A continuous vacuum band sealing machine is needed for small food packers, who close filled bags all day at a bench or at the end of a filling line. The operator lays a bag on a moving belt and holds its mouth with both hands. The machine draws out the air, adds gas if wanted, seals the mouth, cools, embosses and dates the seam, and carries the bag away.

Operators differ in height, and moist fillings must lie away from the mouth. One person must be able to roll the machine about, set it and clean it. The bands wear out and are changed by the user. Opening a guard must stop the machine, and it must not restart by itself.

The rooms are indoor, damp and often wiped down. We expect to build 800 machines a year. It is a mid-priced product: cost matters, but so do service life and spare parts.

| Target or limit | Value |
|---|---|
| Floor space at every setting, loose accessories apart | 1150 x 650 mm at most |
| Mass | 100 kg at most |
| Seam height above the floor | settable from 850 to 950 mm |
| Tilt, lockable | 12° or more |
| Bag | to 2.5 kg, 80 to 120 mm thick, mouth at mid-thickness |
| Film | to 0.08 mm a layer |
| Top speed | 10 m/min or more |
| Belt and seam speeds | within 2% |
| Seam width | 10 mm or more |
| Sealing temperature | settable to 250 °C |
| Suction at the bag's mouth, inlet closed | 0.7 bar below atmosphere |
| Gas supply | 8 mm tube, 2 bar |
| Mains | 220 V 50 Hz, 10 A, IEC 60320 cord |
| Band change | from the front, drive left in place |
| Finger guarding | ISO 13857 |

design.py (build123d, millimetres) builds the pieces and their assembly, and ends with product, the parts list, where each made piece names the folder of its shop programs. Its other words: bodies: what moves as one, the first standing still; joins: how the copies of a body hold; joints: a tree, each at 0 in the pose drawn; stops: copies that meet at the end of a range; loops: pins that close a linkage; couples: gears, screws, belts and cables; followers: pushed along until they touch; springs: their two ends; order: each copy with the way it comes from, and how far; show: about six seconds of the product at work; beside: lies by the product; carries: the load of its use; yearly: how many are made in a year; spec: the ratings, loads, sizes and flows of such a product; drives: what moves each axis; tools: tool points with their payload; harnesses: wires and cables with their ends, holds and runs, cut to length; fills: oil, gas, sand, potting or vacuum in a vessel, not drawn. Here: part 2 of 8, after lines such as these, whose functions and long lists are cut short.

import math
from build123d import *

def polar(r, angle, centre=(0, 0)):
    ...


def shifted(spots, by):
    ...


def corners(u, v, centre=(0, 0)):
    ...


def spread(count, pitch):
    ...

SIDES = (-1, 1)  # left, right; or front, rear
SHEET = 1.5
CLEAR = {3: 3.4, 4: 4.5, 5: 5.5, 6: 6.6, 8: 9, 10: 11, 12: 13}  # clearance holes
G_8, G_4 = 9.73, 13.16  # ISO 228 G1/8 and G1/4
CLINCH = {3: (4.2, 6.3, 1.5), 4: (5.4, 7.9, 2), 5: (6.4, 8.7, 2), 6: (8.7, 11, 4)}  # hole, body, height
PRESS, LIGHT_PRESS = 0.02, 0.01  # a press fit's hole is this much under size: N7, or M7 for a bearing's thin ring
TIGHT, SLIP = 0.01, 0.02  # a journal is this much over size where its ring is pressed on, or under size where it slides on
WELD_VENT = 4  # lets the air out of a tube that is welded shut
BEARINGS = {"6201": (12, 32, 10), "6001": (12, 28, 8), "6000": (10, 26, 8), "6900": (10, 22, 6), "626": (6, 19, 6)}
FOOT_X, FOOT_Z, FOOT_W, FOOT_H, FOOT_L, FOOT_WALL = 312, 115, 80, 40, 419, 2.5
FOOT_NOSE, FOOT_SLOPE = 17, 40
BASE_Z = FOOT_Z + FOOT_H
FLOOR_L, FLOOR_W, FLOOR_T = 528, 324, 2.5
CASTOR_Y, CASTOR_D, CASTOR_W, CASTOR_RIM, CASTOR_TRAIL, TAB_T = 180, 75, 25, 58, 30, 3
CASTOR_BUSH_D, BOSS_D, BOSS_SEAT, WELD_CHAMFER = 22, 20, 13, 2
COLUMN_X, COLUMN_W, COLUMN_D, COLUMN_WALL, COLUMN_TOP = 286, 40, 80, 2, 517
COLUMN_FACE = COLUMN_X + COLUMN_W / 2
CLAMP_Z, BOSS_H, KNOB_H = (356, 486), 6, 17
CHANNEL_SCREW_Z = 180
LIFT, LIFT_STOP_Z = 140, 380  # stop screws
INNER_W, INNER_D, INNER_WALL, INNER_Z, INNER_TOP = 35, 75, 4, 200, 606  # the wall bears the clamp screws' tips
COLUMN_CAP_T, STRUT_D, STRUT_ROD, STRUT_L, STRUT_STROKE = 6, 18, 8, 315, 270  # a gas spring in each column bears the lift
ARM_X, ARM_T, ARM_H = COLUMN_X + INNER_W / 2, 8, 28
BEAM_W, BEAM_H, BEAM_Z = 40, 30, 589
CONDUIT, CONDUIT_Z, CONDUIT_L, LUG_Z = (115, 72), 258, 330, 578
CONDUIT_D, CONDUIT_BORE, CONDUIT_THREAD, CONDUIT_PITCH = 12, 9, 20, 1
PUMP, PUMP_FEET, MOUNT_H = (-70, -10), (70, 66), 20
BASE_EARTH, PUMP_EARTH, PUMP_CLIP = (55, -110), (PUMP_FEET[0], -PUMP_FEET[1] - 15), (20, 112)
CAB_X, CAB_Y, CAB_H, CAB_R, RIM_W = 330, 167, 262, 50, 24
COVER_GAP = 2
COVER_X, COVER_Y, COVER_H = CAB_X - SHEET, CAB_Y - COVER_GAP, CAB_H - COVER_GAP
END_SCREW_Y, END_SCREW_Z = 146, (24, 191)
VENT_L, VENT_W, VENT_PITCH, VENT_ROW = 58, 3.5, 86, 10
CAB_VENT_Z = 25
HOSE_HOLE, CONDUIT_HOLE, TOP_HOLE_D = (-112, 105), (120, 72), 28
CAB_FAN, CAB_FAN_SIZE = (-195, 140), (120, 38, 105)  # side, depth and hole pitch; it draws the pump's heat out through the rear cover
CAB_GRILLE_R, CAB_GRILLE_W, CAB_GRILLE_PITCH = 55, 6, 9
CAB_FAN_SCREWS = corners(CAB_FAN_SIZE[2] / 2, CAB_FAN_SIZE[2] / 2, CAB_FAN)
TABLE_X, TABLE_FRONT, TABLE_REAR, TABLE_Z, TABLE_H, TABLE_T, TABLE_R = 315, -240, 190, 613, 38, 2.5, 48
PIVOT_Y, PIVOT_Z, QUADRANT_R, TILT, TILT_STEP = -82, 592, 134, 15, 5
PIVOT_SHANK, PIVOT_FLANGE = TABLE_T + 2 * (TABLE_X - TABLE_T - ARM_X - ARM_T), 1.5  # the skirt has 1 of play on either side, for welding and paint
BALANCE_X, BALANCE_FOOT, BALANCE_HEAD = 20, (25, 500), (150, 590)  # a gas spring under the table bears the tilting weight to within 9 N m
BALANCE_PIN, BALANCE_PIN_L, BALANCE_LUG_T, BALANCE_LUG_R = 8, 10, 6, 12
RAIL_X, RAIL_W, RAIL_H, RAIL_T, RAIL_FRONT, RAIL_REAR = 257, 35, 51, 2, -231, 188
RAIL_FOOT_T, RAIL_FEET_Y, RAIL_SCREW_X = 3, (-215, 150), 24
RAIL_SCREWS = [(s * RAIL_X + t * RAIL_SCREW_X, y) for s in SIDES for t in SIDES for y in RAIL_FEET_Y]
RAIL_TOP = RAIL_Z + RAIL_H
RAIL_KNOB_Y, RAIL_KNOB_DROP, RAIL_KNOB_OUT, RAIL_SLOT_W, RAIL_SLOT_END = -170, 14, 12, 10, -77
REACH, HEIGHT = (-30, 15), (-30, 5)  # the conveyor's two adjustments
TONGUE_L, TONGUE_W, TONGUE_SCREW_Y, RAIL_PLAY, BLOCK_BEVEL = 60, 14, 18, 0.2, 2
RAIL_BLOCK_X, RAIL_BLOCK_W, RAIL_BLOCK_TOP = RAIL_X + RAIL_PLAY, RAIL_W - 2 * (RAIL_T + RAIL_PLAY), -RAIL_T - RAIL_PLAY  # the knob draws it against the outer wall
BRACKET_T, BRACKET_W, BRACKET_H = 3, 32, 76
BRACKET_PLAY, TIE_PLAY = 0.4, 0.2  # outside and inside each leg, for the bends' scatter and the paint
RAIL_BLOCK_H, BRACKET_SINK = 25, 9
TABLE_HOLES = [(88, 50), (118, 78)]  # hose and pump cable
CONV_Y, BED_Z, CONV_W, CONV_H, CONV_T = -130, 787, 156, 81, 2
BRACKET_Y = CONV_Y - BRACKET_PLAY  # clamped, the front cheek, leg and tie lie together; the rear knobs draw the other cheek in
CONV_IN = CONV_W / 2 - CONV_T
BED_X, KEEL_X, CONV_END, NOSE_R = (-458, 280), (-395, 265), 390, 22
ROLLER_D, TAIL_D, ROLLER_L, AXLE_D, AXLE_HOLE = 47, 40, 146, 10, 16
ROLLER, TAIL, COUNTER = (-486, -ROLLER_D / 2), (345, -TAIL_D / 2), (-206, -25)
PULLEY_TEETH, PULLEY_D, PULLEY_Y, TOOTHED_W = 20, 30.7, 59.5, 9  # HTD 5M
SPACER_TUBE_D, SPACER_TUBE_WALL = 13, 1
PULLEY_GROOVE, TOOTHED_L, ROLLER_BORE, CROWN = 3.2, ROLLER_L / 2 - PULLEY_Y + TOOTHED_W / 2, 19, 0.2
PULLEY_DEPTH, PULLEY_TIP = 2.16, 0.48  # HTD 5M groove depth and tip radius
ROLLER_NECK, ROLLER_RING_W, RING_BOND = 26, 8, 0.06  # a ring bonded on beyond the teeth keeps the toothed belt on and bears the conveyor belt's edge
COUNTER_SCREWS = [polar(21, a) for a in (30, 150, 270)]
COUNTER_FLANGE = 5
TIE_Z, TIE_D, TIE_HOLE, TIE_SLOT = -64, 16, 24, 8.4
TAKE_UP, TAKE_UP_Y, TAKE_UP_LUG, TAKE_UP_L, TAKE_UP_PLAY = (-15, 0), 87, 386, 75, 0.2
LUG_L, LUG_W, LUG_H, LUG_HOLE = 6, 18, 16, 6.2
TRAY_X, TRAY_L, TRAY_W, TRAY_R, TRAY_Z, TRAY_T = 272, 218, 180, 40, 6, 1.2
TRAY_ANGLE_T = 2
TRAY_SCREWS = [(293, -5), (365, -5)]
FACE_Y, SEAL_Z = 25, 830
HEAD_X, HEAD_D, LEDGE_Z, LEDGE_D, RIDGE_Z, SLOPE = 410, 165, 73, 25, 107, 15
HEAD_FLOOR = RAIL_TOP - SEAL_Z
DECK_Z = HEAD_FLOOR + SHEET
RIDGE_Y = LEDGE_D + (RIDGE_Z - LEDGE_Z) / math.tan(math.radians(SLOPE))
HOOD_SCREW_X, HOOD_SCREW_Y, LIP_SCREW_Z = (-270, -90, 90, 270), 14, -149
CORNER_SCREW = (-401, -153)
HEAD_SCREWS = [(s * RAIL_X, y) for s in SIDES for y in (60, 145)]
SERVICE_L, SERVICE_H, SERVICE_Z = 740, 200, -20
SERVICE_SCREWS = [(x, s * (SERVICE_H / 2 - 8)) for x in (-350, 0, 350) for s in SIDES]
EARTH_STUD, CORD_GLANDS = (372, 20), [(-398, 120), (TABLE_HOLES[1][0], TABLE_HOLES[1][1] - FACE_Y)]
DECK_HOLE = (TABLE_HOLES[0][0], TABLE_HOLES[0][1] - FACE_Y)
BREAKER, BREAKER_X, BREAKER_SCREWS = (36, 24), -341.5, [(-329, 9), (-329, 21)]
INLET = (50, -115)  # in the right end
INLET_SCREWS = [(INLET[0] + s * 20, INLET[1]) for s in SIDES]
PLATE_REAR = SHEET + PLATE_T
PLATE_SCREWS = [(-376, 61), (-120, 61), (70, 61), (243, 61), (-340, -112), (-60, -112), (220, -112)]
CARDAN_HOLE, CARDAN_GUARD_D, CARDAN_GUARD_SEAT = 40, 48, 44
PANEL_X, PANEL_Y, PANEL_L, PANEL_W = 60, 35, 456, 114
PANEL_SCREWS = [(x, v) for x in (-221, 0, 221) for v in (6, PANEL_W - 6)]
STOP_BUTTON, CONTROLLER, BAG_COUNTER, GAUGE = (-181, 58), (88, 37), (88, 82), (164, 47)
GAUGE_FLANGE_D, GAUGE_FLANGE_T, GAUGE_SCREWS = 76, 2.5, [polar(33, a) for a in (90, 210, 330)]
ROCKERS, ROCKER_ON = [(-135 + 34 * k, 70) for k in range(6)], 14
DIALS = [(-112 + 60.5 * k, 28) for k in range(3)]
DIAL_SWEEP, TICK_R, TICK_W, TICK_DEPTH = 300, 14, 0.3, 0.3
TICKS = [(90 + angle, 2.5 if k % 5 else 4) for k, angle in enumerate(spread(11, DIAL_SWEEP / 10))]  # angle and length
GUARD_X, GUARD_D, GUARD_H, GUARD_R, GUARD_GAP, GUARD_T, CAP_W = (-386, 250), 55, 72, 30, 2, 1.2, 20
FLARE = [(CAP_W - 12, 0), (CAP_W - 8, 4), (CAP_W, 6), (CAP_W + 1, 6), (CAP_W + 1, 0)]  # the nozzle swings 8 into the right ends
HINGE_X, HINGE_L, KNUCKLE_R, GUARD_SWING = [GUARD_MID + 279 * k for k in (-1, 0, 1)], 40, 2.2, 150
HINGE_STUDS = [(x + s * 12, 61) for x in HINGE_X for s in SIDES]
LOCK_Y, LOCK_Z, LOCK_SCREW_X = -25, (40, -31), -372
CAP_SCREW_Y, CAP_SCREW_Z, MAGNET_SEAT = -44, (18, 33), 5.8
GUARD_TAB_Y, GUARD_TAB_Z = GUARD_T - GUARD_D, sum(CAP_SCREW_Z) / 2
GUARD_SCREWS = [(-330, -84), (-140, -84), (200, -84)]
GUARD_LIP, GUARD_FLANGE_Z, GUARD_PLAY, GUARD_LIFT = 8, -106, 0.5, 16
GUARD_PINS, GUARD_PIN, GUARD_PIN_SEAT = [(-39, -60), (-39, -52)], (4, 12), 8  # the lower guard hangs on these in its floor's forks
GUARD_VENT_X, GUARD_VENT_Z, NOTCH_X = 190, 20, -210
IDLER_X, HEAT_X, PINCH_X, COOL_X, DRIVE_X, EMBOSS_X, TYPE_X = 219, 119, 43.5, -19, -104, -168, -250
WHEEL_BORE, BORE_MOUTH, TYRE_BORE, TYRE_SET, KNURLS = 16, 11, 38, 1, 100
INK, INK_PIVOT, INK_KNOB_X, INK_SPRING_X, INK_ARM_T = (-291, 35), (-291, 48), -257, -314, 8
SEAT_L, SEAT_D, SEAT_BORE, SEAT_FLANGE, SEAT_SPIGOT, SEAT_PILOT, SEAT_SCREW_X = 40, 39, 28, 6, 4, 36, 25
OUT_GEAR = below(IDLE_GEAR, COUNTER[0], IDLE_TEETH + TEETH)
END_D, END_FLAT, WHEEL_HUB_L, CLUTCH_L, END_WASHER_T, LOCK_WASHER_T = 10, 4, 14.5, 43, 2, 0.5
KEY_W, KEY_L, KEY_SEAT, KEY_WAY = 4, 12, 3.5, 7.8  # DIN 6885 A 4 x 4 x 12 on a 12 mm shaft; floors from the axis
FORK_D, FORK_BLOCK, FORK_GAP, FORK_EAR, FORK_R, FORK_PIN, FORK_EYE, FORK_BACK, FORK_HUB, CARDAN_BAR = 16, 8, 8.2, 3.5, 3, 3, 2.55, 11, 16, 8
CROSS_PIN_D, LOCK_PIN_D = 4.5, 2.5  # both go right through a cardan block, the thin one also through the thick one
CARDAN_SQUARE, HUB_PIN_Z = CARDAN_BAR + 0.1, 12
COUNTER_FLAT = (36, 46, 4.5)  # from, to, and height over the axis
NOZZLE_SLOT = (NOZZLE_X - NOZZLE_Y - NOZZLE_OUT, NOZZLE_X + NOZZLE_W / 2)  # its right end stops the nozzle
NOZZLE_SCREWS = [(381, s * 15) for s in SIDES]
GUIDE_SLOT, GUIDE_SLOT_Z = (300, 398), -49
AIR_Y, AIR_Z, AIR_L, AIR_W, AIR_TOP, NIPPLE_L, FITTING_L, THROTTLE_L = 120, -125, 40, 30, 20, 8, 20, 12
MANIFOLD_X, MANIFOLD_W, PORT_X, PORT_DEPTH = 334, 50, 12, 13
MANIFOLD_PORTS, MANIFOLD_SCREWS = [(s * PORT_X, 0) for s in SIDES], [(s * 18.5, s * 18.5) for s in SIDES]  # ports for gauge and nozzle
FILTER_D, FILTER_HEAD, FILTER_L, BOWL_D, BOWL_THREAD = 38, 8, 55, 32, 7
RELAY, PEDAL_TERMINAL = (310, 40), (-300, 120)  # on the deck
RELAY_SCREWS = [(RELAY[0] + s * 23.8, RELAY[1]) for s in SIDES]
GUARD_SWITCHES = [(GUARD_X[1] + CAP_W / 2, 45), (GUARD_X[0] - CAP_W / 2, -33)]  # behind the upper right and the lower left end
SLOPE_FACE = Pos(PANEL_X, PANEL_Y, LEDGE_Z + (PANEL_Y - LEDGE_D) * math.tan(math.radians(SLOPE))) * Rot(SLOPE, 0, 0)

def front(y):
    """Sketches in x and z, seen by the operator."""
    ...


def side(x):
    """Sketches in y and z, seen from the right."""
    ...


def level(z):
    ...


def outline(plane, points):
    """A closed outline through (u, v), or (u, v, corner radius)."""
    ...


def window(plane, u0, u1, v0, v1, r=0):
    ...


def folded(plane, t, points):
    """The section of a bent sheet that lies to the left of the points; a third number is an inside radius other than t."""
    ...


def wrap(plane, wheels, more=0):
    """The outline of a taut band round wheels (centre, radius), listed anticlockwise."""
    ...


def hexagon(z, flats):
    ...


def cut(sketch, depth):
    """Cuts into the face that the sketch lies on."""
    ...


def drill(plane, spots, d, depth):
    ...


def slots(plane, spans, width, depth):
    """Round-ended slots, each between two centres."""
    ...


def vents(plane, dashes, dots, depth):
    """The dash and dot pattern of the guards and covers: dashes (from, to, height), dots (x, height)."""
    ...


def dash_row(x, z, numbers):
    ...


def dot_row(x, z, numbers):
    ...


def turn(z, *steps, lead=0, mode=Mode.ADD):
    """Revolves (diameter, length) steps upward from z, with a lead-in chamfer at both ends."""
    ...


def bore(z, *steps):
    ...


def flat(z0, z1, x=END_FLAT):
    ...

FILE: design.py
def d_bore(z, depth, d=END_D, x=END_FLAT):
    """Fits a shaft with a flat at x."""
    with BuildSketch(level(z)) as sketch:
        Circle(d / 2)
        split(bisect_by=side(x + SLIP), keep=Keep.BOTTOM)
    cut(sketch.sketch, depth)


def wheel_bore(depth):
    """A D bore, countersunk on the side of the shaft's shoulder."""
    d_bore(depth, depth)
    revolve(outline(Plane.XZ, [(0, 0), (BORE_MOUTH / 2, 0), (0, BORE_MOUTH / 2)]), Axis.Z, mode=Mode.SUBTRACT)


def keyed_bore(z, depth):
    """12 mm bore with a DIN 6885 keyway for a 4 x 4 key."""
    drill(level(z), [(0, 0)], 12 + SLIP, depth)
    cut(window(level(z), 0, KEY_WAY, -KEY_W / 2, KEY_W / 2), depth)


def key_seat(z):
    run = (KEY_L - KEY_W) / 2
    slots(side(KEY_WAY), [((0, z - run), (0, z + run))], KEY_W, KEY_WAY - KEY_SEAT)


def crown(z, d, width):
    """Eases a tread toward both edges, so that its belt keeps to the middle."""
    for edge, inner in ((z, z + width / 3), (z + width, z + 2 * width / 3)):
        revolve(outline(Plane.XZ, [(d / 2, inner), (d / 2 - CROWN, edge), (d, edge), (d, inner)]), Axis.Z, mode=Mode.SUBTRACT)


def hub_pin_hole():
    drill(side(FORK_D / 2), [(0, HUB_PIN_Z)], FORK_PIN, FORK_D)


def line_ports(passage):
    """A G1/4 port in each end, and the passage between them."""
    drill(side(AIR_L / 2), [(0, 0)], passage, AIR_L)
    for s in SIDES:
        drill(side(s * AIR_L / 2), [(0, 0)], G_4, s * 10)


def fork(eye, *hub):
    """A cardan fork about the origin, its pin along x and these (diameter, length) steps behind it, toward +z."""
    ear = FORK_EAR
    with BuildPart() as part:
        turn(-ear, (FORK_D, ear + FORK_BACK), *hub)
        chamfer(part.edges().sort_by(Axis.Z)[-1], 0.3)
        with BuildSketch(side(0)):
            add(window(Plane.XY, -FORK_D, FORK_D, -2 * ear, FORK_BLOCK))
            add(outline(Plane.XY, [(-ear, -ear, FORK_R), (ear, -ear, FORK_R), (ear, FORK_BLOCK), (-ear, FORK_BLOCK)]), mode=Mode.SUBTRACT)
        extrude(amount=FORK_D, both=True, mode=Mode.SUBTRACT)
        Box(FORK_GAP, 2 * FORK_D, 2 * FORK_BLOCK, mode=Mode.SUBTRACT)
        drill(side(FORK_D / 2), [(0, 0)], eye, FORK_D)
    return part.part


# Base and lift frame


def box_tube(plane, w, h, wall, length):
    extrude(window(plane, -w / 2, w / 2, -h / 2, h / 2, 2 * wall), amount=length)
    cut(window(plane, wall - w / 2, w / 2 - wall, wall - h / 2, h / 2 - wall, wall), -length)


def foot_slope(z):
    return FOOT_L / 2 - (z - FOOT_NOSE) / math.tan(math.radians(FOOT_SLOPE)), z


def make_foot_tube():
    end = [(FOOT_L / 2, -1), (FOOT_L / 2, FOOT_NOSE, FOOT_WALL), foot_slope(FOOT_H + 1)]
    with BuildPart() as part:
        box_tube(front(FOOT_L / 2).shift_origin((0, FOOT_L / 2, FOOT_H / 2)), FOOT_W, FOOT_H, FOOT_WALL, FOOT_L)
        extrude(outline(side(0), end + [(-p[0], *p[1:]) for p in end[::-1]]), amount=FOOT_W, both=True, mode=Mode.INTERSECT)
        drill(level(FOOT_WALL), [(0, s * CASTOR_Y) for s in SIDES], CASTOR_BUSH_D, FOOT_WALL)
        drill(level(FOOT_H), [(COLUMN_X - FOOT_X, 0)], 6, FOOT_WALL)  # for the gas spring's rod
    return part.part


def make_foot_cap():  # without the dressed weld round its edge
    with BuildPart() as part:
        path = [(y - FOOT_L / 2, z) for y, z in (foot_slope(FOOT_H - 2), foot_slope(FOOT_NOSE), (FOOT_L / 2, 0))]
        extrude(folded(side(0), FOOT_WALL, path), amount=FOOT_W / 2, both=True)
        across = part.edges().filter_by(lambda e: abs(e.length - FOOT_WALL) < 0.001).group_by(Axis.Z)
        fillet(across[0] + across[-1], 2 * FOOT_WALL)
    return part.part


def make_castor_bush():
    with BuildPart() as part:
        turn(0, (CASTOR_BUSH_D, 20), lead=WELD_CHAMFER)
        bore(0, (12, 20))
    return part.part


def make_shipping_tab():
    with BuildPart() as part:
        extrude(window(level(0), -86, 14, -13, 13, 2), amount=TAB_T)
        drill(level(TAB_T), [(0, 0)], CLEAR[12], TAB_T)
        drill(level(TAB_T), [(-73, 0)], CLEAR[10], TAB_T)
    return part.part


def make_cross_tube():
    with BuildPart() as part:
        box_tube(side(FOOT_W / 2 - FOOT_X), FOOT_H, FOOT_H, FOOT_WALL, 2 * FOOT_X - FOOT_W)
        drill(level(-FOOT_H / 2), [(0, 0)], WELD_VENT, -FOOT_WALL)
    return part.part


def make_floor_plate():
    with BuildPart() as part:
        extrude(window(level(0), -FLOOR_L / 2, FLOOR_L / 2, -FLOOR_W / 2, FLOOR_W / 2, 3), amount=FLOOR_T)
        drill(level(FLOOR_T), corners(*PUMP_FEET, PUMP), CLEAR[6], FLOOR_T)
        drill(level(FLOOR_T), [BASE_EARTH], CLEAR[5], FLOOR_T)
        drill(level(FLOOR_T), [PUMP_CLIP], CLINCH[4][0], FLOOR_T)
        slots(level(FLOOR_T), [((x, -90), (x, 90)) for x in range(100, 221, 20)], 6, FLOOR_T)  # air for the pump
    return part.part


def make_column():
    with BuildPart() as part:
        box_tube(level(0), COLUMN_W, COLUMN_D, COLUMN_WALL, COLUMN_TOP - BASE_Z)
        drill(side(COLUMN_W / 2), [(0, z - BASE_Z) for z in CLAMP_Z], BOSS_SEAT, COLUMN_WALL)
        drill(side(COLUMN_W / 2), [(0, CHANNEL_SCREW_Z - BASE_Z)], CLINCH[5][0], COLUMN_WALL)
        drill(side(-COLUMN_W / 2), [(0, LIFT_STOP_Z - BASE_Z)], BOSS_SEAT, -COLUMN_WALL)
    return part.part


def make_column_boss():
    with BuildPart() as part:
        turn(-COLUMN_WALL, (BOSS_SEAT - 0.2, COLUMN_WALL), (BOSS_D, BOSS_H), lead=0.5)
        bore(-COLUMN_WALL, (8, COLUMN_WALL + BOSS_H))
    return part.part


def make_inner_column():
    stop = LIFT_STOP_Z - INNER_Z
    with BuildPart() as part:
        box_tube(level(0), INNER_W, INNER_D, INNER_WALL, INNER_TOP - INNER_Z)
        slots(side(-INNER_W / 2), [((0, stop - 0.5), (0, stop - LIFT + 0.5))], CLEAR[8], -INNER_WALL)
    return part.part


def make_column_cap():
    x, y = INNER_W / 2 - INNER_WALL - 0.2, INNER_D / 2 - INNER_WALL - 0.2
    with BuildPart() as part:
        extrude(window(level(0), -x, x, -y, y, INNER_WALL), amount=COLUMN_CAP_T)
        drill(level(COLUMN_CAP_T), [(0, 0)], CLEAR[6], COLUMN_CAP_T)
    return part.part


def make_lift_beam():
    with BuildPart() as part:
        box_tube(side(INNER_W / 2 - COLUMN_X), BEAM_W, BEAM_H, COLUMN_WALL, 2 * COLUMN_X - INNER_W)
        drill(level(-BEAM_H / 2), [(0, 0)], WELD_VENT, -COLUMN_WALL)
    return part.part


def make_tilt_arm():
    """The table's top lies on its heel when level, and on its nose at full tilt."""
    r, over = ARM_H / 2, TABLE_Z - TABLE_T - PIVOT_Z - ARM_H / 2
    nose, heel = (-over / math.sin(math.radians(TILT)), 0), (QUADRANT_R, over)
    with BuildPart() as part:
        extrude(wrap(side(0), [(nose, r), ((QUADRANT_R, 0), r), (heel, r)]), amount=ARM_T / 2, both=True)
        drill(side(ARM_T / 2), [(0, 0), (QUADRANT_R, 0)], 8, ARM_T)
    return part.part


def make_beam_lug():
    """Hangs from the lift beam and takes the rod of the tilt's gas spring.."""
    y, z, r = -BALANCE_FOOT[0], BEAM_Z - BEAM_H / 2 - BALANCE_FOOT[1], BALANCE_LUG_R
    with BuildPart() as part:
        extrude(outline(side(0), [(-r, -r, 8), (r + 4, -r, 8), (y + r + 2, z), (y - r - 2, z)]), amount=BALANCE_LUG_T)
        drill(side(BALANCE_LUG_T), [(0, 0)], 6, BALANCE_LUG_T)
    return part.part


def make_table_lug():
    """In the corner between the table's top and back."""
    y, z, r = TABLE_REAR - TABLE_T - BALANCE_HEAD[0], TABLE_Z - TABLE_T - BALANCE_HEAD[1], BALANCE_LUG_R
    with BuildPart() as part:
        extrude(outline(side(0), [(-r, -r, 8), (y, -r), (y, z), (-2 * r, z)]), amount=BALANCE_LUG_T)
        drill(side(BALANCE_LUG_T), [(0, 0)], 6, BALANCE_LUG_T)
    return part.part


def make_conduit_lug():
    with BuildPart() as part:
        root = BEAM_W / 2 - CONDUIT[1]
        extrude(outline(level(0), [(-15, root), (15, root), (15, 15, 8), (-15, 15, 8)]), amount=3)
        drill(level(3), [(0, 0)], 12.5, 3)
    return part.part


def make_conduit():
    """M12 x 1 at its top; the mouths are eased for the cable."""
    with BuildPart() as part:
        turn(0, (CONDUIT_D, CONDUIT_L))
        bore(0, (CONDUIT_BORE, CONDUIT_L))
        chamfer(part.edges().filter_by(GeomType.CIRCLE), 0.4)
    return part.part


# Cabinet


def cabinet_cover():
    """The rear half of the white cover; the front half is the same, turned round."""
    with BuildPart() as part:
        extrude(folded(side(0), SHEET, [(COVER_Y, 0), (COVER_Y, COVER_H, CAB_R - COVER_GAP - SHEET), (0.25, COVER_H)]), amount=COVER_X, both=True)
        for s in SIDES:
            cut(window(level(COVER_H), s * (COLUMN_X - COLUMN_W / 2 - 1), s * CAB_X, 0, COLUMN_D / 2 + 2), SHEET)
            for z in END_SCREW_Z:
                cut(window(front(COVER_Y - SHEET), s * (COVER_X - 5), s * CAB_X, z - 12, z + 12), SHEET)
                extrude(folded(level(z), SHEET, [(s * COVER_X, END_SCREW_Y - 10), (s * COVER_X, COVER_Y), (s * (COVER_X - 6), COVER_Y)][::s]), amount=10, both=True)
        drill(side(CAB_X), [(END_SCREW_Y, z) for z in END_SCREW_Z], CLINCH[4][0], 2 * CAB_X)
        for row, count in ((-1, 7), (0, 6), (1, 7)):
            x, z = (count - 1) * VENT_PITCH / 2, CAB_VENT_Z + row * VENT_ROW
            vents(front(COVER_Y - SHEET), dash_row(x, z, range(count)), dot_row(x, z, range(count - 1)), SHEET)
    return part.part


def make_cabinet_front():
    return cabinet_cover()


def make_cabinet_rear():
    with BuildPart() as part:
        add(cabinet_cover())
        drill(level(COVER_H), [HOSE_HOLE, CONDUIT_HOLE], TOP_HOLE_D, 2 * SHEET)
        grille = [shifted([(s * math.sqrt(CAB_GRILLE_R ** 2 - z ** 2), z) for s in SIDES], CAB_FAN) for z in spread(12, CAB_GRILLE_PITCH)]
        slots(front(COVER_Y - SHEET), grille, CAB_GRILLE_W, SHEET)
        drill(front(COVER_Y - SHEET), CAB_FAN_SCREWS, CLEAR[4], SHEET)
    return part.part


def make_cabinet_end():
    y, z, r, half = CAB_Y - SHEET, CAB_H - SHEET, CAB_R - SHEET, COLUMN_D / 2
    floor = COLUMN_FACE + SHEET - CAB_X
    with BuildPart() as part:
        extrude(folded(level(0), SHEET, [(0, -y), (0, -half), (floor, -half), (floor, half), (0, half), (0, y)]), amount=z)
        fillet([e for e in part.edges().filter_by(Axis.X).group_by(Axis.Z)[-1] if abs(e.center().Y) > y - 1], r)
        drill(side(0), [(s * END_SCREW_Y, h) for s in SIDES for h in END_SCREW_Z], CLEAR[4], SHEET)
        drill(side(floor), [(0, CLAMP_Z[0] - BASE_Z)], 28, SHEET)
        drill(side(floor), [(0, CHANNEL_SCREW_Z - BASE_Z)], CLEAR[5], SHEET)
    return part.part


def make_cabinet_rim():
    with BuildPart() as part:
        extrude(folded(side(0), SHEET, [(CAB_Y, 0), (CAB_Y, CAB_H, CAB_R - SHEET), (-CAB_Y, CAB_H, CAB_R - SHEET), (-CAB_Y, 0)]), amount=-RIM_W)
    return part.part


# Table and rails


def make_table_top():  # without the dressed weld round its edge
    with BuildPart() as part:
        extrude(outline(level(0), [(-TABLE_X, TABLE_REAR, 2), (-TABLE_X, TABLE_FRONT, TABLE_R), (TABLE_X, TABLE_FRONT, TABLE_R), (TABLE_X, TABLE_REAR, 2)]), amount=-TABLE_T)
        drill(level(0), RAIL_SCREWS, CLINCH[5][0], TABLE_T)
        drill(level(0), TABLE_HOLES, TOP_HOLE_D, TABLE_T)
    return part.part


def make_table_skirt():
    pivot, r, tab = (PIVOT_Y, PIVOT_Z - TABLE_Z), TABLE_R - TABLE_T, PIVOT_Y + QUADRANT_R
    with BuildPart() as part:
        path = [(-TABLE_X, TABLE_REAR), (-TABLE_X, TABLE_FRONT, r), (TABLE_X, TABLE_FRONT, r), (TABLE_X, TABLE_REAR)]
        extrude(folded(level(-TABLE_H), TABLE_T, path), amount=TABLE_H - TABLE_T)
        for s in SIDES:  # the tilt quadrants
            quadrant = [(tab - 26, -TABLE_H), (tab - 26, -TABLE_H - 33, 10), (tab + 26, -TABLE_H - 33, 10), (tab + 26, -TABLE_H)]
            extrude(outline(side(s * TABLE_X), quadrant), amount=-s * TABLE_T)
        drill(side(TABLE_X), [polar(QUADRANT_R, -angle, pivot) for angle in range(0, TILT + 1, TILT_STEP)], CLEAR[8], 2 * TABLE_X)
        drill(side(TABLE_X), [pivot], 11.2, 2 * TABLE_X)
    return part.part


def make_table_back():
    with BuildPart() as part:
        extrude(window(front(0), TABLE_T - TABLE_X, TABLE_X - TABLE_T, -TABLE_H, -TABLE_T), amount=TABLE_T)
    return part.part


def make_pivot_bush():
    with BuildPart() as part:
        turn(0, (11, PIVOT_SHANK), (17, PIVOT_FLANGE))
        bore(0, (8.2, PIVOT_SHANK + PIVOT_FLANGE))
    return part.part


def make_rail():
    half, z = RAIL_W / 2, RAIL_H - RAIL_KNOB_DROP
    run = (TONGUE_L - TONGUE_W) / 2 - 1.5 * RAIL_PLAY
    with BuildPart() as part:
        extrude(folded(front(RAIL_REAR), RAIL_T, [(half, 0), (half, RAIL_H), (-half, RAIL_H), (-half, 0)]), amount=RAIL_REAR - RAIL_FRONT)
        slots(side(half), [((RAIL_KNOB_Y + REACH[0] - 1, z), (RAIL_SLOT_END, z))], RAIL_SLOT_W, RAIL_W)
        slots(level(RAIL_H), [((0, BRACKET_Y + REACH[0] - run), (0, BRACKET_Y + REACH[1] + run))], TONGUE_W + 4 * RAIL_PLAY, RAIL_T)
        drill(level(RAIL_H), [(0, FACE_Y + y) for x, y in HEAD_SCREWS[:2]], CLINCH[6][0], RAIL_T)
    return part.part


def make_rail_cap():
    with BuildPart() as part:
        extrude(window(front(0), -RAIL_W / 2, RAIL_W / 2, 0, RAIL_H, 2 * RAIL_T), amount=RAIL_T)
    return part.part


def make_rail_foot():
    with BuildPart() as part:
        extrude(window(level(0), -RAIL_SCREW_X - 7, RAIL_SCREW_X + 7, -8, 8, 5), amount=RAIL_FOOT_T)
        drill(level(RAIL_FOOT_T), [(s * RAIL_SCREW_X, 0) for s in SIDES], CLEAR[5], RAIL_FOOT_T)
    return part.part


def make_rail_block():
    half, top = RAIL_BLOCK_W / 2, RAIL_BLOCK_TOP
    with BuildPart() as part:
        extrude(window(front(38), -half, half, -RAIL_BLOCK_H, top), amount=90)
        chamfer(part.edges().filter_by(Axis.Y).group_by(Axis.Z)[-1], BLOCK_BEVEL)
        with BuildSketch(level(top)):
            SlotOverall(TONGUE_L, TONGUE_W, rotation=90)
        extrude(amount=-top)
        drill(level(0), [(0, s * TONGUE_SCREW_Y) for s in SIDES], 4, 13)
        drill(side(half), [(RAIL_KNOB_Y - BRACKET_Y, -RAIL_KNOB_DROP)], 8, 2 * half)
    return part.part


def make_rail_guide_screw():
    """M8; its shoulder runs in the rail's inner slot."""
    with BuildPart() as part:
        turn(-10, (8, 7.5), (6.2, 2.5), (RAIL_SLOT_W - 0.4, RAIL_T + 2), lead=0.9)
        extrude(hexagon(RAIL_T + 0.8, 13), amount=5)
    return part.part


def make_knob_spacer():
    return sleeve(CLEAR[8], 19, RAIL_KNOB_OUT)


def make_height_bracket():
    """A knob clamps each leg between the conveyor's cheek and the tie."""
    y, z = CONV_IN - BRACKET_PLAY, BED_Z + TIE_Z - RAIL_TOP
    with BuildPart() as part:
        extrude(folded(side(0), BRACKET_T, [(-y, BRACKET_H), (-y, 0), (y, 0), (y, BRACKET_H)]), amount=BRACKET_W / 2, both=True)
        fillet(part.edges().filter_by(Axis.Y).group_by(Axis.Z)[-1], BRACKET_W / 2 - 1)
        slots(front(-y), [((0, z + HEIGHT[0] + 0.2), (0, z + HEIGHT[1] - 0.2))], TIE_SLOT, 2 * y)
        with Locations(*[(RAIL_BLOCK_X - RAIL_X, s * TONGUE_SCREW_Y, BRACKET_T) for s in SIDES]):
            CounterSinkHole(CLEAR[4] / 2, BRACKET_SINK / 2, BRACKET_T, 90)
    return part.part


# Conveyor


def make_conveyor_frame():
    half, nose = CONV_W / 2, (ROLLER[0] - 3, ROLLER[1])
    with BuildPart() as part:
        extrude(folded(side(BED_X[0]), CONV_T, [(half, -10), (half, 0), (-half, 0), (-half, -10)]), amount=BED_X[1] - BED_X[0])
        cheek = [polar(NOSE_R, 90, nose), polar(NOSE_R, 252, nose), (KEEL_X[0], -CONV_H, 30), (KEEL_X[1], -CONV_H, 30), (CONV_END, -30, 3), (CONV_END, 0, 3),
                 (BED_X[1] + CONV_T, 0), (BED_X[1] + CONV_T, -2 * CONV_T), (BED_X[0], -2 * CONV_T)]
        with BuildSketch(front(half), front(-CONV_IN)):
            add(outline(Plane.XY, cheek))
            with Locations(nose):
                Circle(NOSE_R)
        extrude(amount=CONV_T)
        face = front(-half)
        slots(face, [((ROLLER[0] - 8, ROLLER[1]), (ROLLER[0] + 8, ROLLER[1]))], CLEAR[6], CONV_W)
        slots(face, [((TAIL[0] + TAKE_UP[0] + 0.1, TAIL[1]), (TAIL[0] + 23, TAIL[1]))], AXLE_D + 0.2, CONV_W)
        drill(face, shifted(COUNTER_SCREWS, COUNTER), CLEAR[4], CONV_W)
        drill(face, [(s * RAIL_X, TIE_Z) for s in SIDES], 8.2, CONV_W)
        drill(face, TRAY_SCREWS, 4, CONV_W)
        drill(front(CONV_IN), [COUNTER], FORK_D + 2, CONV_T)
    return part.part


def roller_seats():
    d, outside, w = BEARINGS["6900"]
    bore(-ROLLER_L / 2, (outside - LIGHT_PRESS, w), (ROLLER_BORE, ROLLER_L - 2 * w), (outside - LIGHT_PRESS, w))


def pulley_outline(z):
    """HTD 5M: round grooves that open through rounded tips."""
    with BuildSketch(level(z)) as sketch:
        Circle(PULLEY_D / 2)
        with PolarLocations((PULLEY_D + PULLEY_GROOVE) / 2 - PULLEY_DEPTH, PULLEY_TEETH):
            Circle(PULLEY_GROOVE / 2, mode=Mode.SUBTRACT)
        fillet(sketch.vertices(), PULLEY_TIP)
    return sketch.sketch


def make_drive_roller():
    with BuildPart() as part:
        turn(-ROLLER_L / 2, (ROLLER_D, ROLLER_L - TOOTHED_L - 2), (ROLLER_NECK - RING_BOND, TOOTHED_L + 2), lead=0.5)
        extrude(pulley_outline(ROLLER_L / 2 - TOOTHED_L), amount=TOOTHED_L - ROLLER_RING_W)
        roller_seats()
    return part.part


def make_roller_ring():
    return sleeve(ROLLER_NECK, ROLLER_D, ROLLER_RING_W)


def make_tail_roller():
    with BuildPart() as part:
        turn(-ROLLER_L / 2, (TAIL_D, ROLLER_L), lead=0.5)
        crown(-ROLLER_L / 2, TAIL_D, ROLLER_L)
        roller_seats()
    return part.part


def make_roller_axle():
    with BuildPart() as part:
        turn(-CONV_IN, (AXLE_D - SLIP, 2 * CONV_IN), lead=0.5)
        for s in SIDES:
            drill(level(s * CONV_IN), [(0, 0)], 6, s * AXLE_HOLE)
    return part.part


def make_tail_axle():
    with BuildPart() as part:
        turn(-TAKE_UP_Y - 7, (AXLE_D - SLIP, 2 * TAKE_UP_Y + 14), lead=0.5)
        drill(side(AXLE_D), [(0, s * TAKE_UP_Y) for s in SIDES], 6, 2 * AXLE_D)
    return part.part


def sleeve(inside, outside, length):
    with BuildPart() as part:
        turn(0, (outside, length))
        bore(0, (inside, length))
    return part.part


def make_frame_tie():
    half = CONV_IN - BRACKET_PLAY - BRACKET_T - TIE_PLAY
    with BuildPart() as part:
        turn(-half, (TIE_D, 2 * half), lead=0.5)
        for s in SIDES:
            drill(level(s * half), [(0, 0)], 8, s * TIE_HOLE)
    return part.part


def make_roller_spacer():  # between the inner rings, so that the axle's screws don't load the balls
    return sleeve(SPACER_TUBE_D - 2 * SPACER_TUBE_WALL, SPACER_TUBE_D, ROLLER_L - 2 * BEARINGS["6900"][2])


def make_axle_spacer():
    return sleeve(10.2, 13, CONV_IN - ROLLER_L / 2)


def make_counter_seat():
    with BuildPart() as part:
        extrude(wrap(level(0), [(at, 6) for at in COUNTER_SCREWS]), amount=COUNTER_FLANGE)
        turn(0, (30, 8))
        bore(0, (19, 2), (22 - LIGHT_PRESS, 6))  # 6900 bearing
        drill(level(COUNTER_FLANGE), COUNTER_SCREWS, 4, COUNTER_FLANGE)
    return part.part


def make_countershaft():
    with BuildPart() as part:
        turn(FORK_BLOCK, (AXLE_D - SLIP, FORK_HUB - FORK_BLOCK + 2 * CONV_IN - 4), lead=0.5)
        with BuildSketch(level(FORK_HUB)) as square:
            Circle(AXLE_D)
            Rectangle(CARDAN_BAR, CARDAN_BAR, mode=Mode.SUBTRACT)
        cut(square.sketch, FORK_HUB)
        hub_pin_hole()
        flat(*COUNTER_FLAT)
    return part.part


def make_take_up_lug():
    with BuildPart() as part:
        extrude(window(side(0), -LUG_W / 2, LUG_W / 2, -LUG_H / 2, LUG_H / 2), amount=-LUG_L)
        drill(side(0), [(0, 0)], LUG_HOLE, LUG_L)
    return part.part


def make_tray():
    with BuildPart() as part:
        extrude(outline(level(0), [(0, -TRAY_W / 2, 2), (TRAY_L, -TRAY_W / 2, TRAY_R), (TRAY_L, TRAY_W / 2, TRAY_R), (0, TRAY_W / 2, 2)]), amount=-TRAY_T)
    return part.part


def make_front_tray_angle():
    top = TRAY_Z - TRAY_T
    with BuildPart() as part:
        extrude(folded(side(0), TRAY_ANGLE_T, [(14, top), (-TRAY_ANGLE_T, top), (-TRAY_ANGLE_T, -10.5)]), amount=173)
        cut(outline(front(-TRAY_ANGLE_T), [(108, -11), (174, -11), (174, -3), (114, -3)]), TRAY_ANGLE_T)
        slots(front(-TRAY_ANGLE_T), [((12, TRAY_SCREWS[0][1]), (102, TRAY_SCREWS[0][1]))], CLEAR[4], TRAY_ANGLE_T)
    return part.part


def make_rear_tray_angle():
    with BuildPart() as part:
        mirror(make_front_tray_angle(), Plane.XZ)
    return part.part


def square_fork(eye, *hub):
    half = CARDAN_SQUARE / 2
    with BuildPart() as part:
        add(fork(eye, *hub))
        cut(window(level(FORK_BLOCK), -half, half, -half, half), -80)
    return part.part


def make_cardan_sleeve():
    return square_fork(CROSS_PIN_D, (15, 60))


def pinned_fork(eye):
    with BuildPart() as part:
        add(square_fork(eye, (FORK_D, FORK_HUB - FORK_BACK - 1), (13.5, 1)))
        hub_pin_hole()
    return part.part


def make_cardan_fork():
    return pinned_fork(CROSS_PIN_D)


def make_countershaft_fork():
    return pinned_fork(FORK_EYE)


def make_cardan_bar():
    half = CARDAN_BAR / 2
    with BuildPart() as part:
        extrude(window(level(FORK_BLOCK), -half, half, -half, half), amount=70)
        hub_pin_hole()
    return part.part


def make_cardan_block():
    with BuildPart() as part:
        Box(FORK_BLOCK, FORK_BLOCK, 7)
        drill(side(FORK_BLOCK / 2), [(0, 0)], LOCK_PIN_D - PRESS, FORK_BLOCK)
        drill(front(-FORK_BLOCK / 2), [(0, 0)], CROSS_PIN_D, FORK_BLOCK)
    return part.part


def make_cross_pin():
    with BuildPart() as part:
        turn(0.5 - FORK_D / 2, (CROSS_PIN_D - 2 * SLIP, FORK_D - 1), lead=0.3)
        drill(side(CROSS_PIN_D / 2), [(0, 0)], LOCK_PIN_D, CROSS_PIN_D)
    return part.part

# Head housing


def make_housing_front():
    top, rear = LEDGE_Z - SHEET, HEAD_D - SHEET
    with BuildPart() as part:
        extrude(folded(side(0), SHEET, [(LEDGE_D - 2, top), (0, top), (0, HEAD_FLOOR), (rear, HEAD_FLOOR), (rear, LIP_SCREW_Z + 9)]), amount=HEAD_X, both=True)
        face, deck = front(0), level(DECK_Z)
        left, right = GUARD_X
        cut(outline(face, [(left, -55, 2), (right, -55, 2), (right, 53, 2), (-146, 53), (-146, 66.5, 2), (-324, 66.5, 2), (-324, 53), (left, 53, 2)]), SHEET)
        slots(face, [(OUT_GEAR, (OUT_GEAR[0], -50))], CARDAN_HOLE, SHEET)
        drill(face, GUARD_SWITCHES, 11, SHEET)
        drill(face, PLATE_SCREWS, CLEAR[5], SHEET)
        drill(face, GUARD_SCREWS + [(x - 31, z) for x, z in NOZZLE_SCREWS], CLEAR[4], SHEET)
        drill(face, HINGE_STUDS, CLEAR[3], SHEET)
        drill(face, [CORNER_SCREW], CLINCH[4][0], SHEET)
        slots(face, [((x - 3, z), (x + 3, z)) for x, z in NOZZLE_SCREWS], CLEAR[5], SHEET)
        cut(window(face, *NOZZLE_SLOT, -6.5, 6.5, 4), SHEET)
        cut(window(face, *GUIDE_SLOT, GUIDE_SLOT_Z - 4.5, GUIDE_SLOT_Z + 4.5, 4), SHEET)
        drill(level(top), [(x, HOOD_SCREW_Y) for x in HOOD_SCREW_X], CLINCH[4][0], SHEET)
        drill(front(rear), [(x, LIP_SCREW_Z) for x in HOOD_SCREW_X], CLINCH[4][0], -SHEET)
        drill(deck, HEAD_SCREWS, CLEAR[6], SHEET)
        drill(deck, [EARTH_STUD] + shifted(MANIFOLD_SCREWS, (MANIFOLD_X, AIR_Y)), CLEAR[5], SHEET)
        drill(deck, [(MANIFOLD_X, AIR_Y)], FILTER_D + 2, SHEET)
        drill(deck, RELAY_SCREWS, CLINCH[4][0], SHEET)
        drill(deck, [PEDAL_TERMINAL], CLINCH[3][0], SHEET)
        drill(deck, CORD_GLANDS, 12.2, SHEET)
        drill(deck, [DECK_HOLE], 20.2, SHEET)
    return part.part


def housing_end():
    """Fills the opening between the folded front and the hood."""
    t, shift = SHEET, SHEET * math.tan(math.radians(SLOPE / 2))
    lip = LIP_SCREW_Z + 9
    with BuildPart() as part:
        extrude(outline(side(0), [(t, DECK_Z, t), (HEAD_D - 2 * t, DECK_Z, t), (HEAD_D - 2 * t, lip), (HEAD_D - t, lip), (HEAD_D - t, RIDGE_Z - t, t), (RIDGE_Y + shift, RIDGE_Z - t, t),
                                  (LEDGE_D + shift, LEDGE_Z - t), (LEDGE_D - 2, LEDGE_Z - t), (LEDGE_D - 2, LEDGE_Z - 2 * t), (t, LEDGE_Z - 2 * t, t)]), amount=t)
    return part.part


def make_housing_left_end():
    with BuildPart() as part:
        add(housing_end())
        cut(window(side(SHEET), BREAKER[0] - 18.5, BREAKER[0] + 18.5, BREAKER[1] - 23, BREAKER[1] + 23), SHEET)
    return part.part


def make_housing_right_end():
    with BuildPart() as part:
        add(housing_end())
        cut(window(side(SHEET), INLET[0] - 13.75, INLET[0] + 13.75, INLET[1] - 10, INLET[1] + 10, 1), SHEET)  # IEC 60320 C14 inlet
        drill(side(SHEET), INLET_SCREWS, CLINCH[3][0], SHEET)
        drill(side(SHEET), [(AIR_Y, AIR_Z)], 22, SHEET)  # for the gas fitting
    return part.part


def make_hood():
    slope, back = Plane(SLOPE_FACE), front(HEAD_D - SHEET)
    with BuildPart() as part:
        extrude(folded(side(0), SHEET, [(HEAD_D, HEAD_FLOOR + 3), (HEAD_D, RIDGE_Z), (RIDGE_Y, RIDGE_Z), (LEDGE_D, LEDGE_Z), (0.5, LEDGE_Z)]), amount=HEAD_X, both=True)
        cut(window(slope, 14 - PANEL_L / 2, PANEL_L / 2 - 14, 12, PANEL_W - 12, 3), SHEET)
        drill(slope, PANEL_SCREWS, CLINCH[4][0], SHEET)
        drill(level(LEDGE_Z), [(x, HOOD_SCREW_Y) for x in HOOD_SCREW_X], CLEAR[4], SHEET)
        cut(window(back, 16 - SERVICE_L / 2, SERVICE_L / 2 - 16, SERVICE_Z + 16 - SERVICE_H / 2, SERVICE_Z - 16 + SERVICE_H / 2, 8), SHEET)
        drill(back, [(x, SERVICE_Z + z) for x, z in SERVICE_SCREWS], CLINCH[4][0], SHEET)
        drill(back, [(x, LIP_SCREW_Z) for x in HOOD_SCREW_X], CLEAR[4], SHEET)
    return part.part


def make_service_cover():
    with BuildPart() as part:
        extrude(window(front(0), -SERVICE_L / 2, SERVICE_L / 2, -SERVICE_H / 2, SERVICE_H / 2, 6), amount=-SHEET)
        drill(front(0), SERVICE_SCREWS, CLEAR[4], SHEET)
        rows = [(3 * VENT_PITCH, z) for z in range(0, 60, VENT_ROW)]
        vents(front(0), [dash for at in rows for dash in dash_row(*at, range(7))], [dot for at in rows for dot in dot_row(*at, range(6))], SHEET)
    return part.part


def make_control_plate():
    face = level(0)
    with BuildPart() as part:
        extrude(window(face, -PANEL_L / 2, PANEL_L / 2, 0, PANEL_W, 2), amount=-SHEET)
        drill(face, PANEL_SCREWS, CLEAR[4], SHEET)
        drill(face, [STOP_BUTTON], 22.5, SHEET)  # IEC 60947-5-1 22 mm hole, with its notch
        cut(window(face, STOP_BUTTON[0] - 1.65, STOP_BUTTON[0] + 1.65, STOP_BUTTON[1], STOP_BUTTON[1] + 13), SHEET)
        drill(face, DIALS, 7.2, SHEET)
        drill(face, [GAUGE], 43, SHEET)
        drill(face, shifted(GAUGE_SCREWS, GAUGE), CLEAR[3], SHEET)
        for (x, y), w, h in [(CONTROLLER, 45.2, 45.2), (BAG_COUNTER, 45.2, 22.4), *((at, 22, 28.5) for at in ROCKERS)]:
            cut(window(face, x - w / 2, x + w / 2, y - h / 2, y + h / 2), SHEET)
        with BuildSketch(face) as scales:
            for angle, length in TICKS:
                with Locations(*shifted(DIALS, polar(TICK_R + length / 2, angle))):
                    Rectangle(length, TICK_W, rotation=angle)
        cut(scales.sketch, TICK_DEPTH)
    return part.part


def make_breaker_bracket():
    with BuildPart() as part:
        extrude(folded(level(-21), SHEET, [(0, 52), (0, 0), (21, 0)]), amount=39)
        drill(front(0), [(x - BREAKER_X, z - BREAKER[1]) for x, z in BREAKER_SCREWS], CLEAR[4], SHEET)
        drill(side(SHEET), [(BREAKER[0] - PLATE_REAR + s * 12, 0) for s in SIDES], CLINCH[3][0], SHEET)
    return part.part


# Guards


def make_guard_tab():  # a black end is screwed to it from inside the guard
    y, half = CAP_SCREW_Y - GUARD_TAB_Y, CAP_SCREW_Z[1] - GUARD_TAB_Z
    with BuildPart() as part:
        extrude(folded(level(0), GUARD_T, [(-14, 0), (0, 0), (0, y + 7)]), amount=half + 7, both=True)
        drill(side(0), [(y, s * half) for s in SIDES], CLEAR[4], GUARD_T)
    return part.part


def make_upper_guard():
    face, near, far, between = front(-GUARD_D), GUARD_VENT_Z - 2, GUARD_VENT_Z - 2 + VENT_ROW, GUARD_VENT_X - VENT_PITCH / 2
    shoulder = (GUARD_R - GUARD_D, GUARD_H - GUARD_R)
    with BuildPart() as part:
        extrude(folded(side(GUARD_X[0]), GUARD_T, [(-2.5, GUARD_H), (-GUARD_D, GUARD_H, GUARD_R - GUARD_T), (-GUARD_D, GUARD_GAP)]), amount=GUARD_X[1] - GUARD_X[0])
        for x in HINGE_X:
            cut(window(level(GUARD_H), x - HINGE_L / 2 - 1, x + HINGE_L / 2 + 1, -5, 0), GUARD_T)
        for x in (INK_KNOB_X, EMBOSS_X):  # the knobs pass here when the guard is raised
            cut(outline(side(x + 21), [shoulder, (-8.5, shoulder[1]), (-8.5, GUARD_H + 5), polar(50, 135, shoulder)]), 42)
        vents(face, dash_row(GUARD_VENT_X, far, range(5)) + [(-233, -209, far), (-353, -305, far)] + dash_row(between, near, range(5)),
              dot_row(GUARD_VENT_X, far, range(5)) + dot_row(between, near, (-1, 0, 1, 2, 3, 5)), GUARD_T)
    return part.part


def cardan_notch():
    """For the conveyor's drive shaft."""
    slots(front(-GUARD_D), [((NOTCH_X, -32), (NOTCH_X, -83))], 30, GUARD_D)


def make_guard_floor():
    """Stays on the housing when the lower guard is lifted out of the forks at its ends.."""
    left, right, edge = GUARD_X[0] + GUARD_PLAY, GUARD_X[1] - GUARD_PLAY, GUARD_LIP - GUARD_D + GUARD_PLAY
    (y, low), top, width = GUARD_PINS[0], GUARD_PINS[1][1] + 5, CLEAR[4]
    with BuildPart() as part:
        extrude(folded(side(left + 4), GUARD_T, [(edge, -GUARD_H), (-GUARD_T, -GUARD_H), (-GUARD_T, GUARD_FLANGE_Z)]), amount=right - left - 8)
        extrude(folded(front(y), GUARD_T, [(left, top), (left, -GUARD_H), (right, -GUARD_H), (right, top)]), amount=y - edge, both=True)
        slots(side(right), [((y, low + (width - GUARD_PIN[0]) / 2), (y, top))], width, right - left)
        cardan_notch()
        drill(front(-GUARD_T), GUARD_SCREWS, CLEAR[4], GUARD_T)
    return part.part


def make_lower_guard():
    face, near, far, between = front(-GUARD_D), -GUARD_VENT_Z - 1, -GUARD_VENT_Z - 1 - VENT_ROW, GUARD_VENT_X - VENT_PITCH / 2
    with BuildPart() as part:
        path = [(-GUARD_D, -GUARD_GAP), (-GUARD_D, -GUARD_H), (GUARD_LIP - GUARD_D, -GUARD_H)]
        extrude(folded(side(GUARD_X[0]), GUARD_T, path), amount=GUARD_X[1] - GUARD_X[0])
        cardan_notch()
        vents(face, dash_row(GUARD_VENT_X, far, (0, 1, 2, 3, 4, 6)) + [(-268, -241, far), (-185, -168, near)] + dash_row(between, near, (0, 1, 2, 3, 5)),
              dot_row(GUARD_VENT_X, far, (0, 1, 2, 3, 5)) + dot_row(between, near, range(-1, 6)), GUARD_T)
    return part.part


def guard_end(s, way):
    """A black end above or below the seal line, to the left or right of its guard."""
    y, z, gap = -GUARD_D - 0.5, s * (GUARD_H + 0.5), s * GUARD_GAP
    with BuildPart() as part:
        extrude(outline(side(0), [(-1, gap), (-1, z), (y, z, GUARD_R + 0.5 if s > 0 else 3), (y, gap)]), amount=way * CAP_W)
        drill(side(0), [(CAP_SCREW_Y, s * h) for h in CAP_SCREW_Z], 4, -way * 13)
        if s < 0:
            drill(side(0), GUARD_PINS, GUARD_PIN[0] - 0.1, -way * GUARD_PIN_SEAT)
        if way < 0:
            drill(side(0), [(LOCK_Y, LOCK_Z[s < 0])], 5, CAP_W)
        else:
            cut(outline(front(y - 1), [(u, s * v) for u, v in FLARE]), 1 - y)
    return part.part


def make_upper_left_end():
    return guard_end(1, -1)


def make_upper_right_end():
    with BuildPart() as part:
        add(guard_end(1, 1))
        drill(front(-1), [(CAP_W / 2, GUARD_SWITCHES[0][1])], MAGNET_SEAT, -3)  # for the interlock's magnet
    return part.part


def make_lower_left_end():
    with BuildPart() as part:
        add(guard_end(-1, -1))
        drill(front(-1), [(-CAP_W / 2, GUARD_SWITCHES[1][1])], MAGNET_SEAT, -3)  # for the interlock's magnet
    return part.part


def make_lower_right_end():
    return guard_end(-1, 1)


def make_lock_lug():
    x = GUARD_X[0] + 1 - LOCK_SCREW_X
    with BuildPart() as part:
        extrude(folded(level(0), 2.5, [(7, 0), (x, 0), (x, LOCK_Y - SHEET - 7)]), amount=7, both=True)
        drill(front(-2.5), [(0, 0)], CLEAR[4], 2.5)
        drill(side(x), [(LOCK_Y - SHEET, 0)], CLEAR[5], -2.5)
    return part.part


# Drive


def seat_screws(at):
    return [(at[0] + s * SEAT_SCREW_X, at[1]) for s in SIDES]
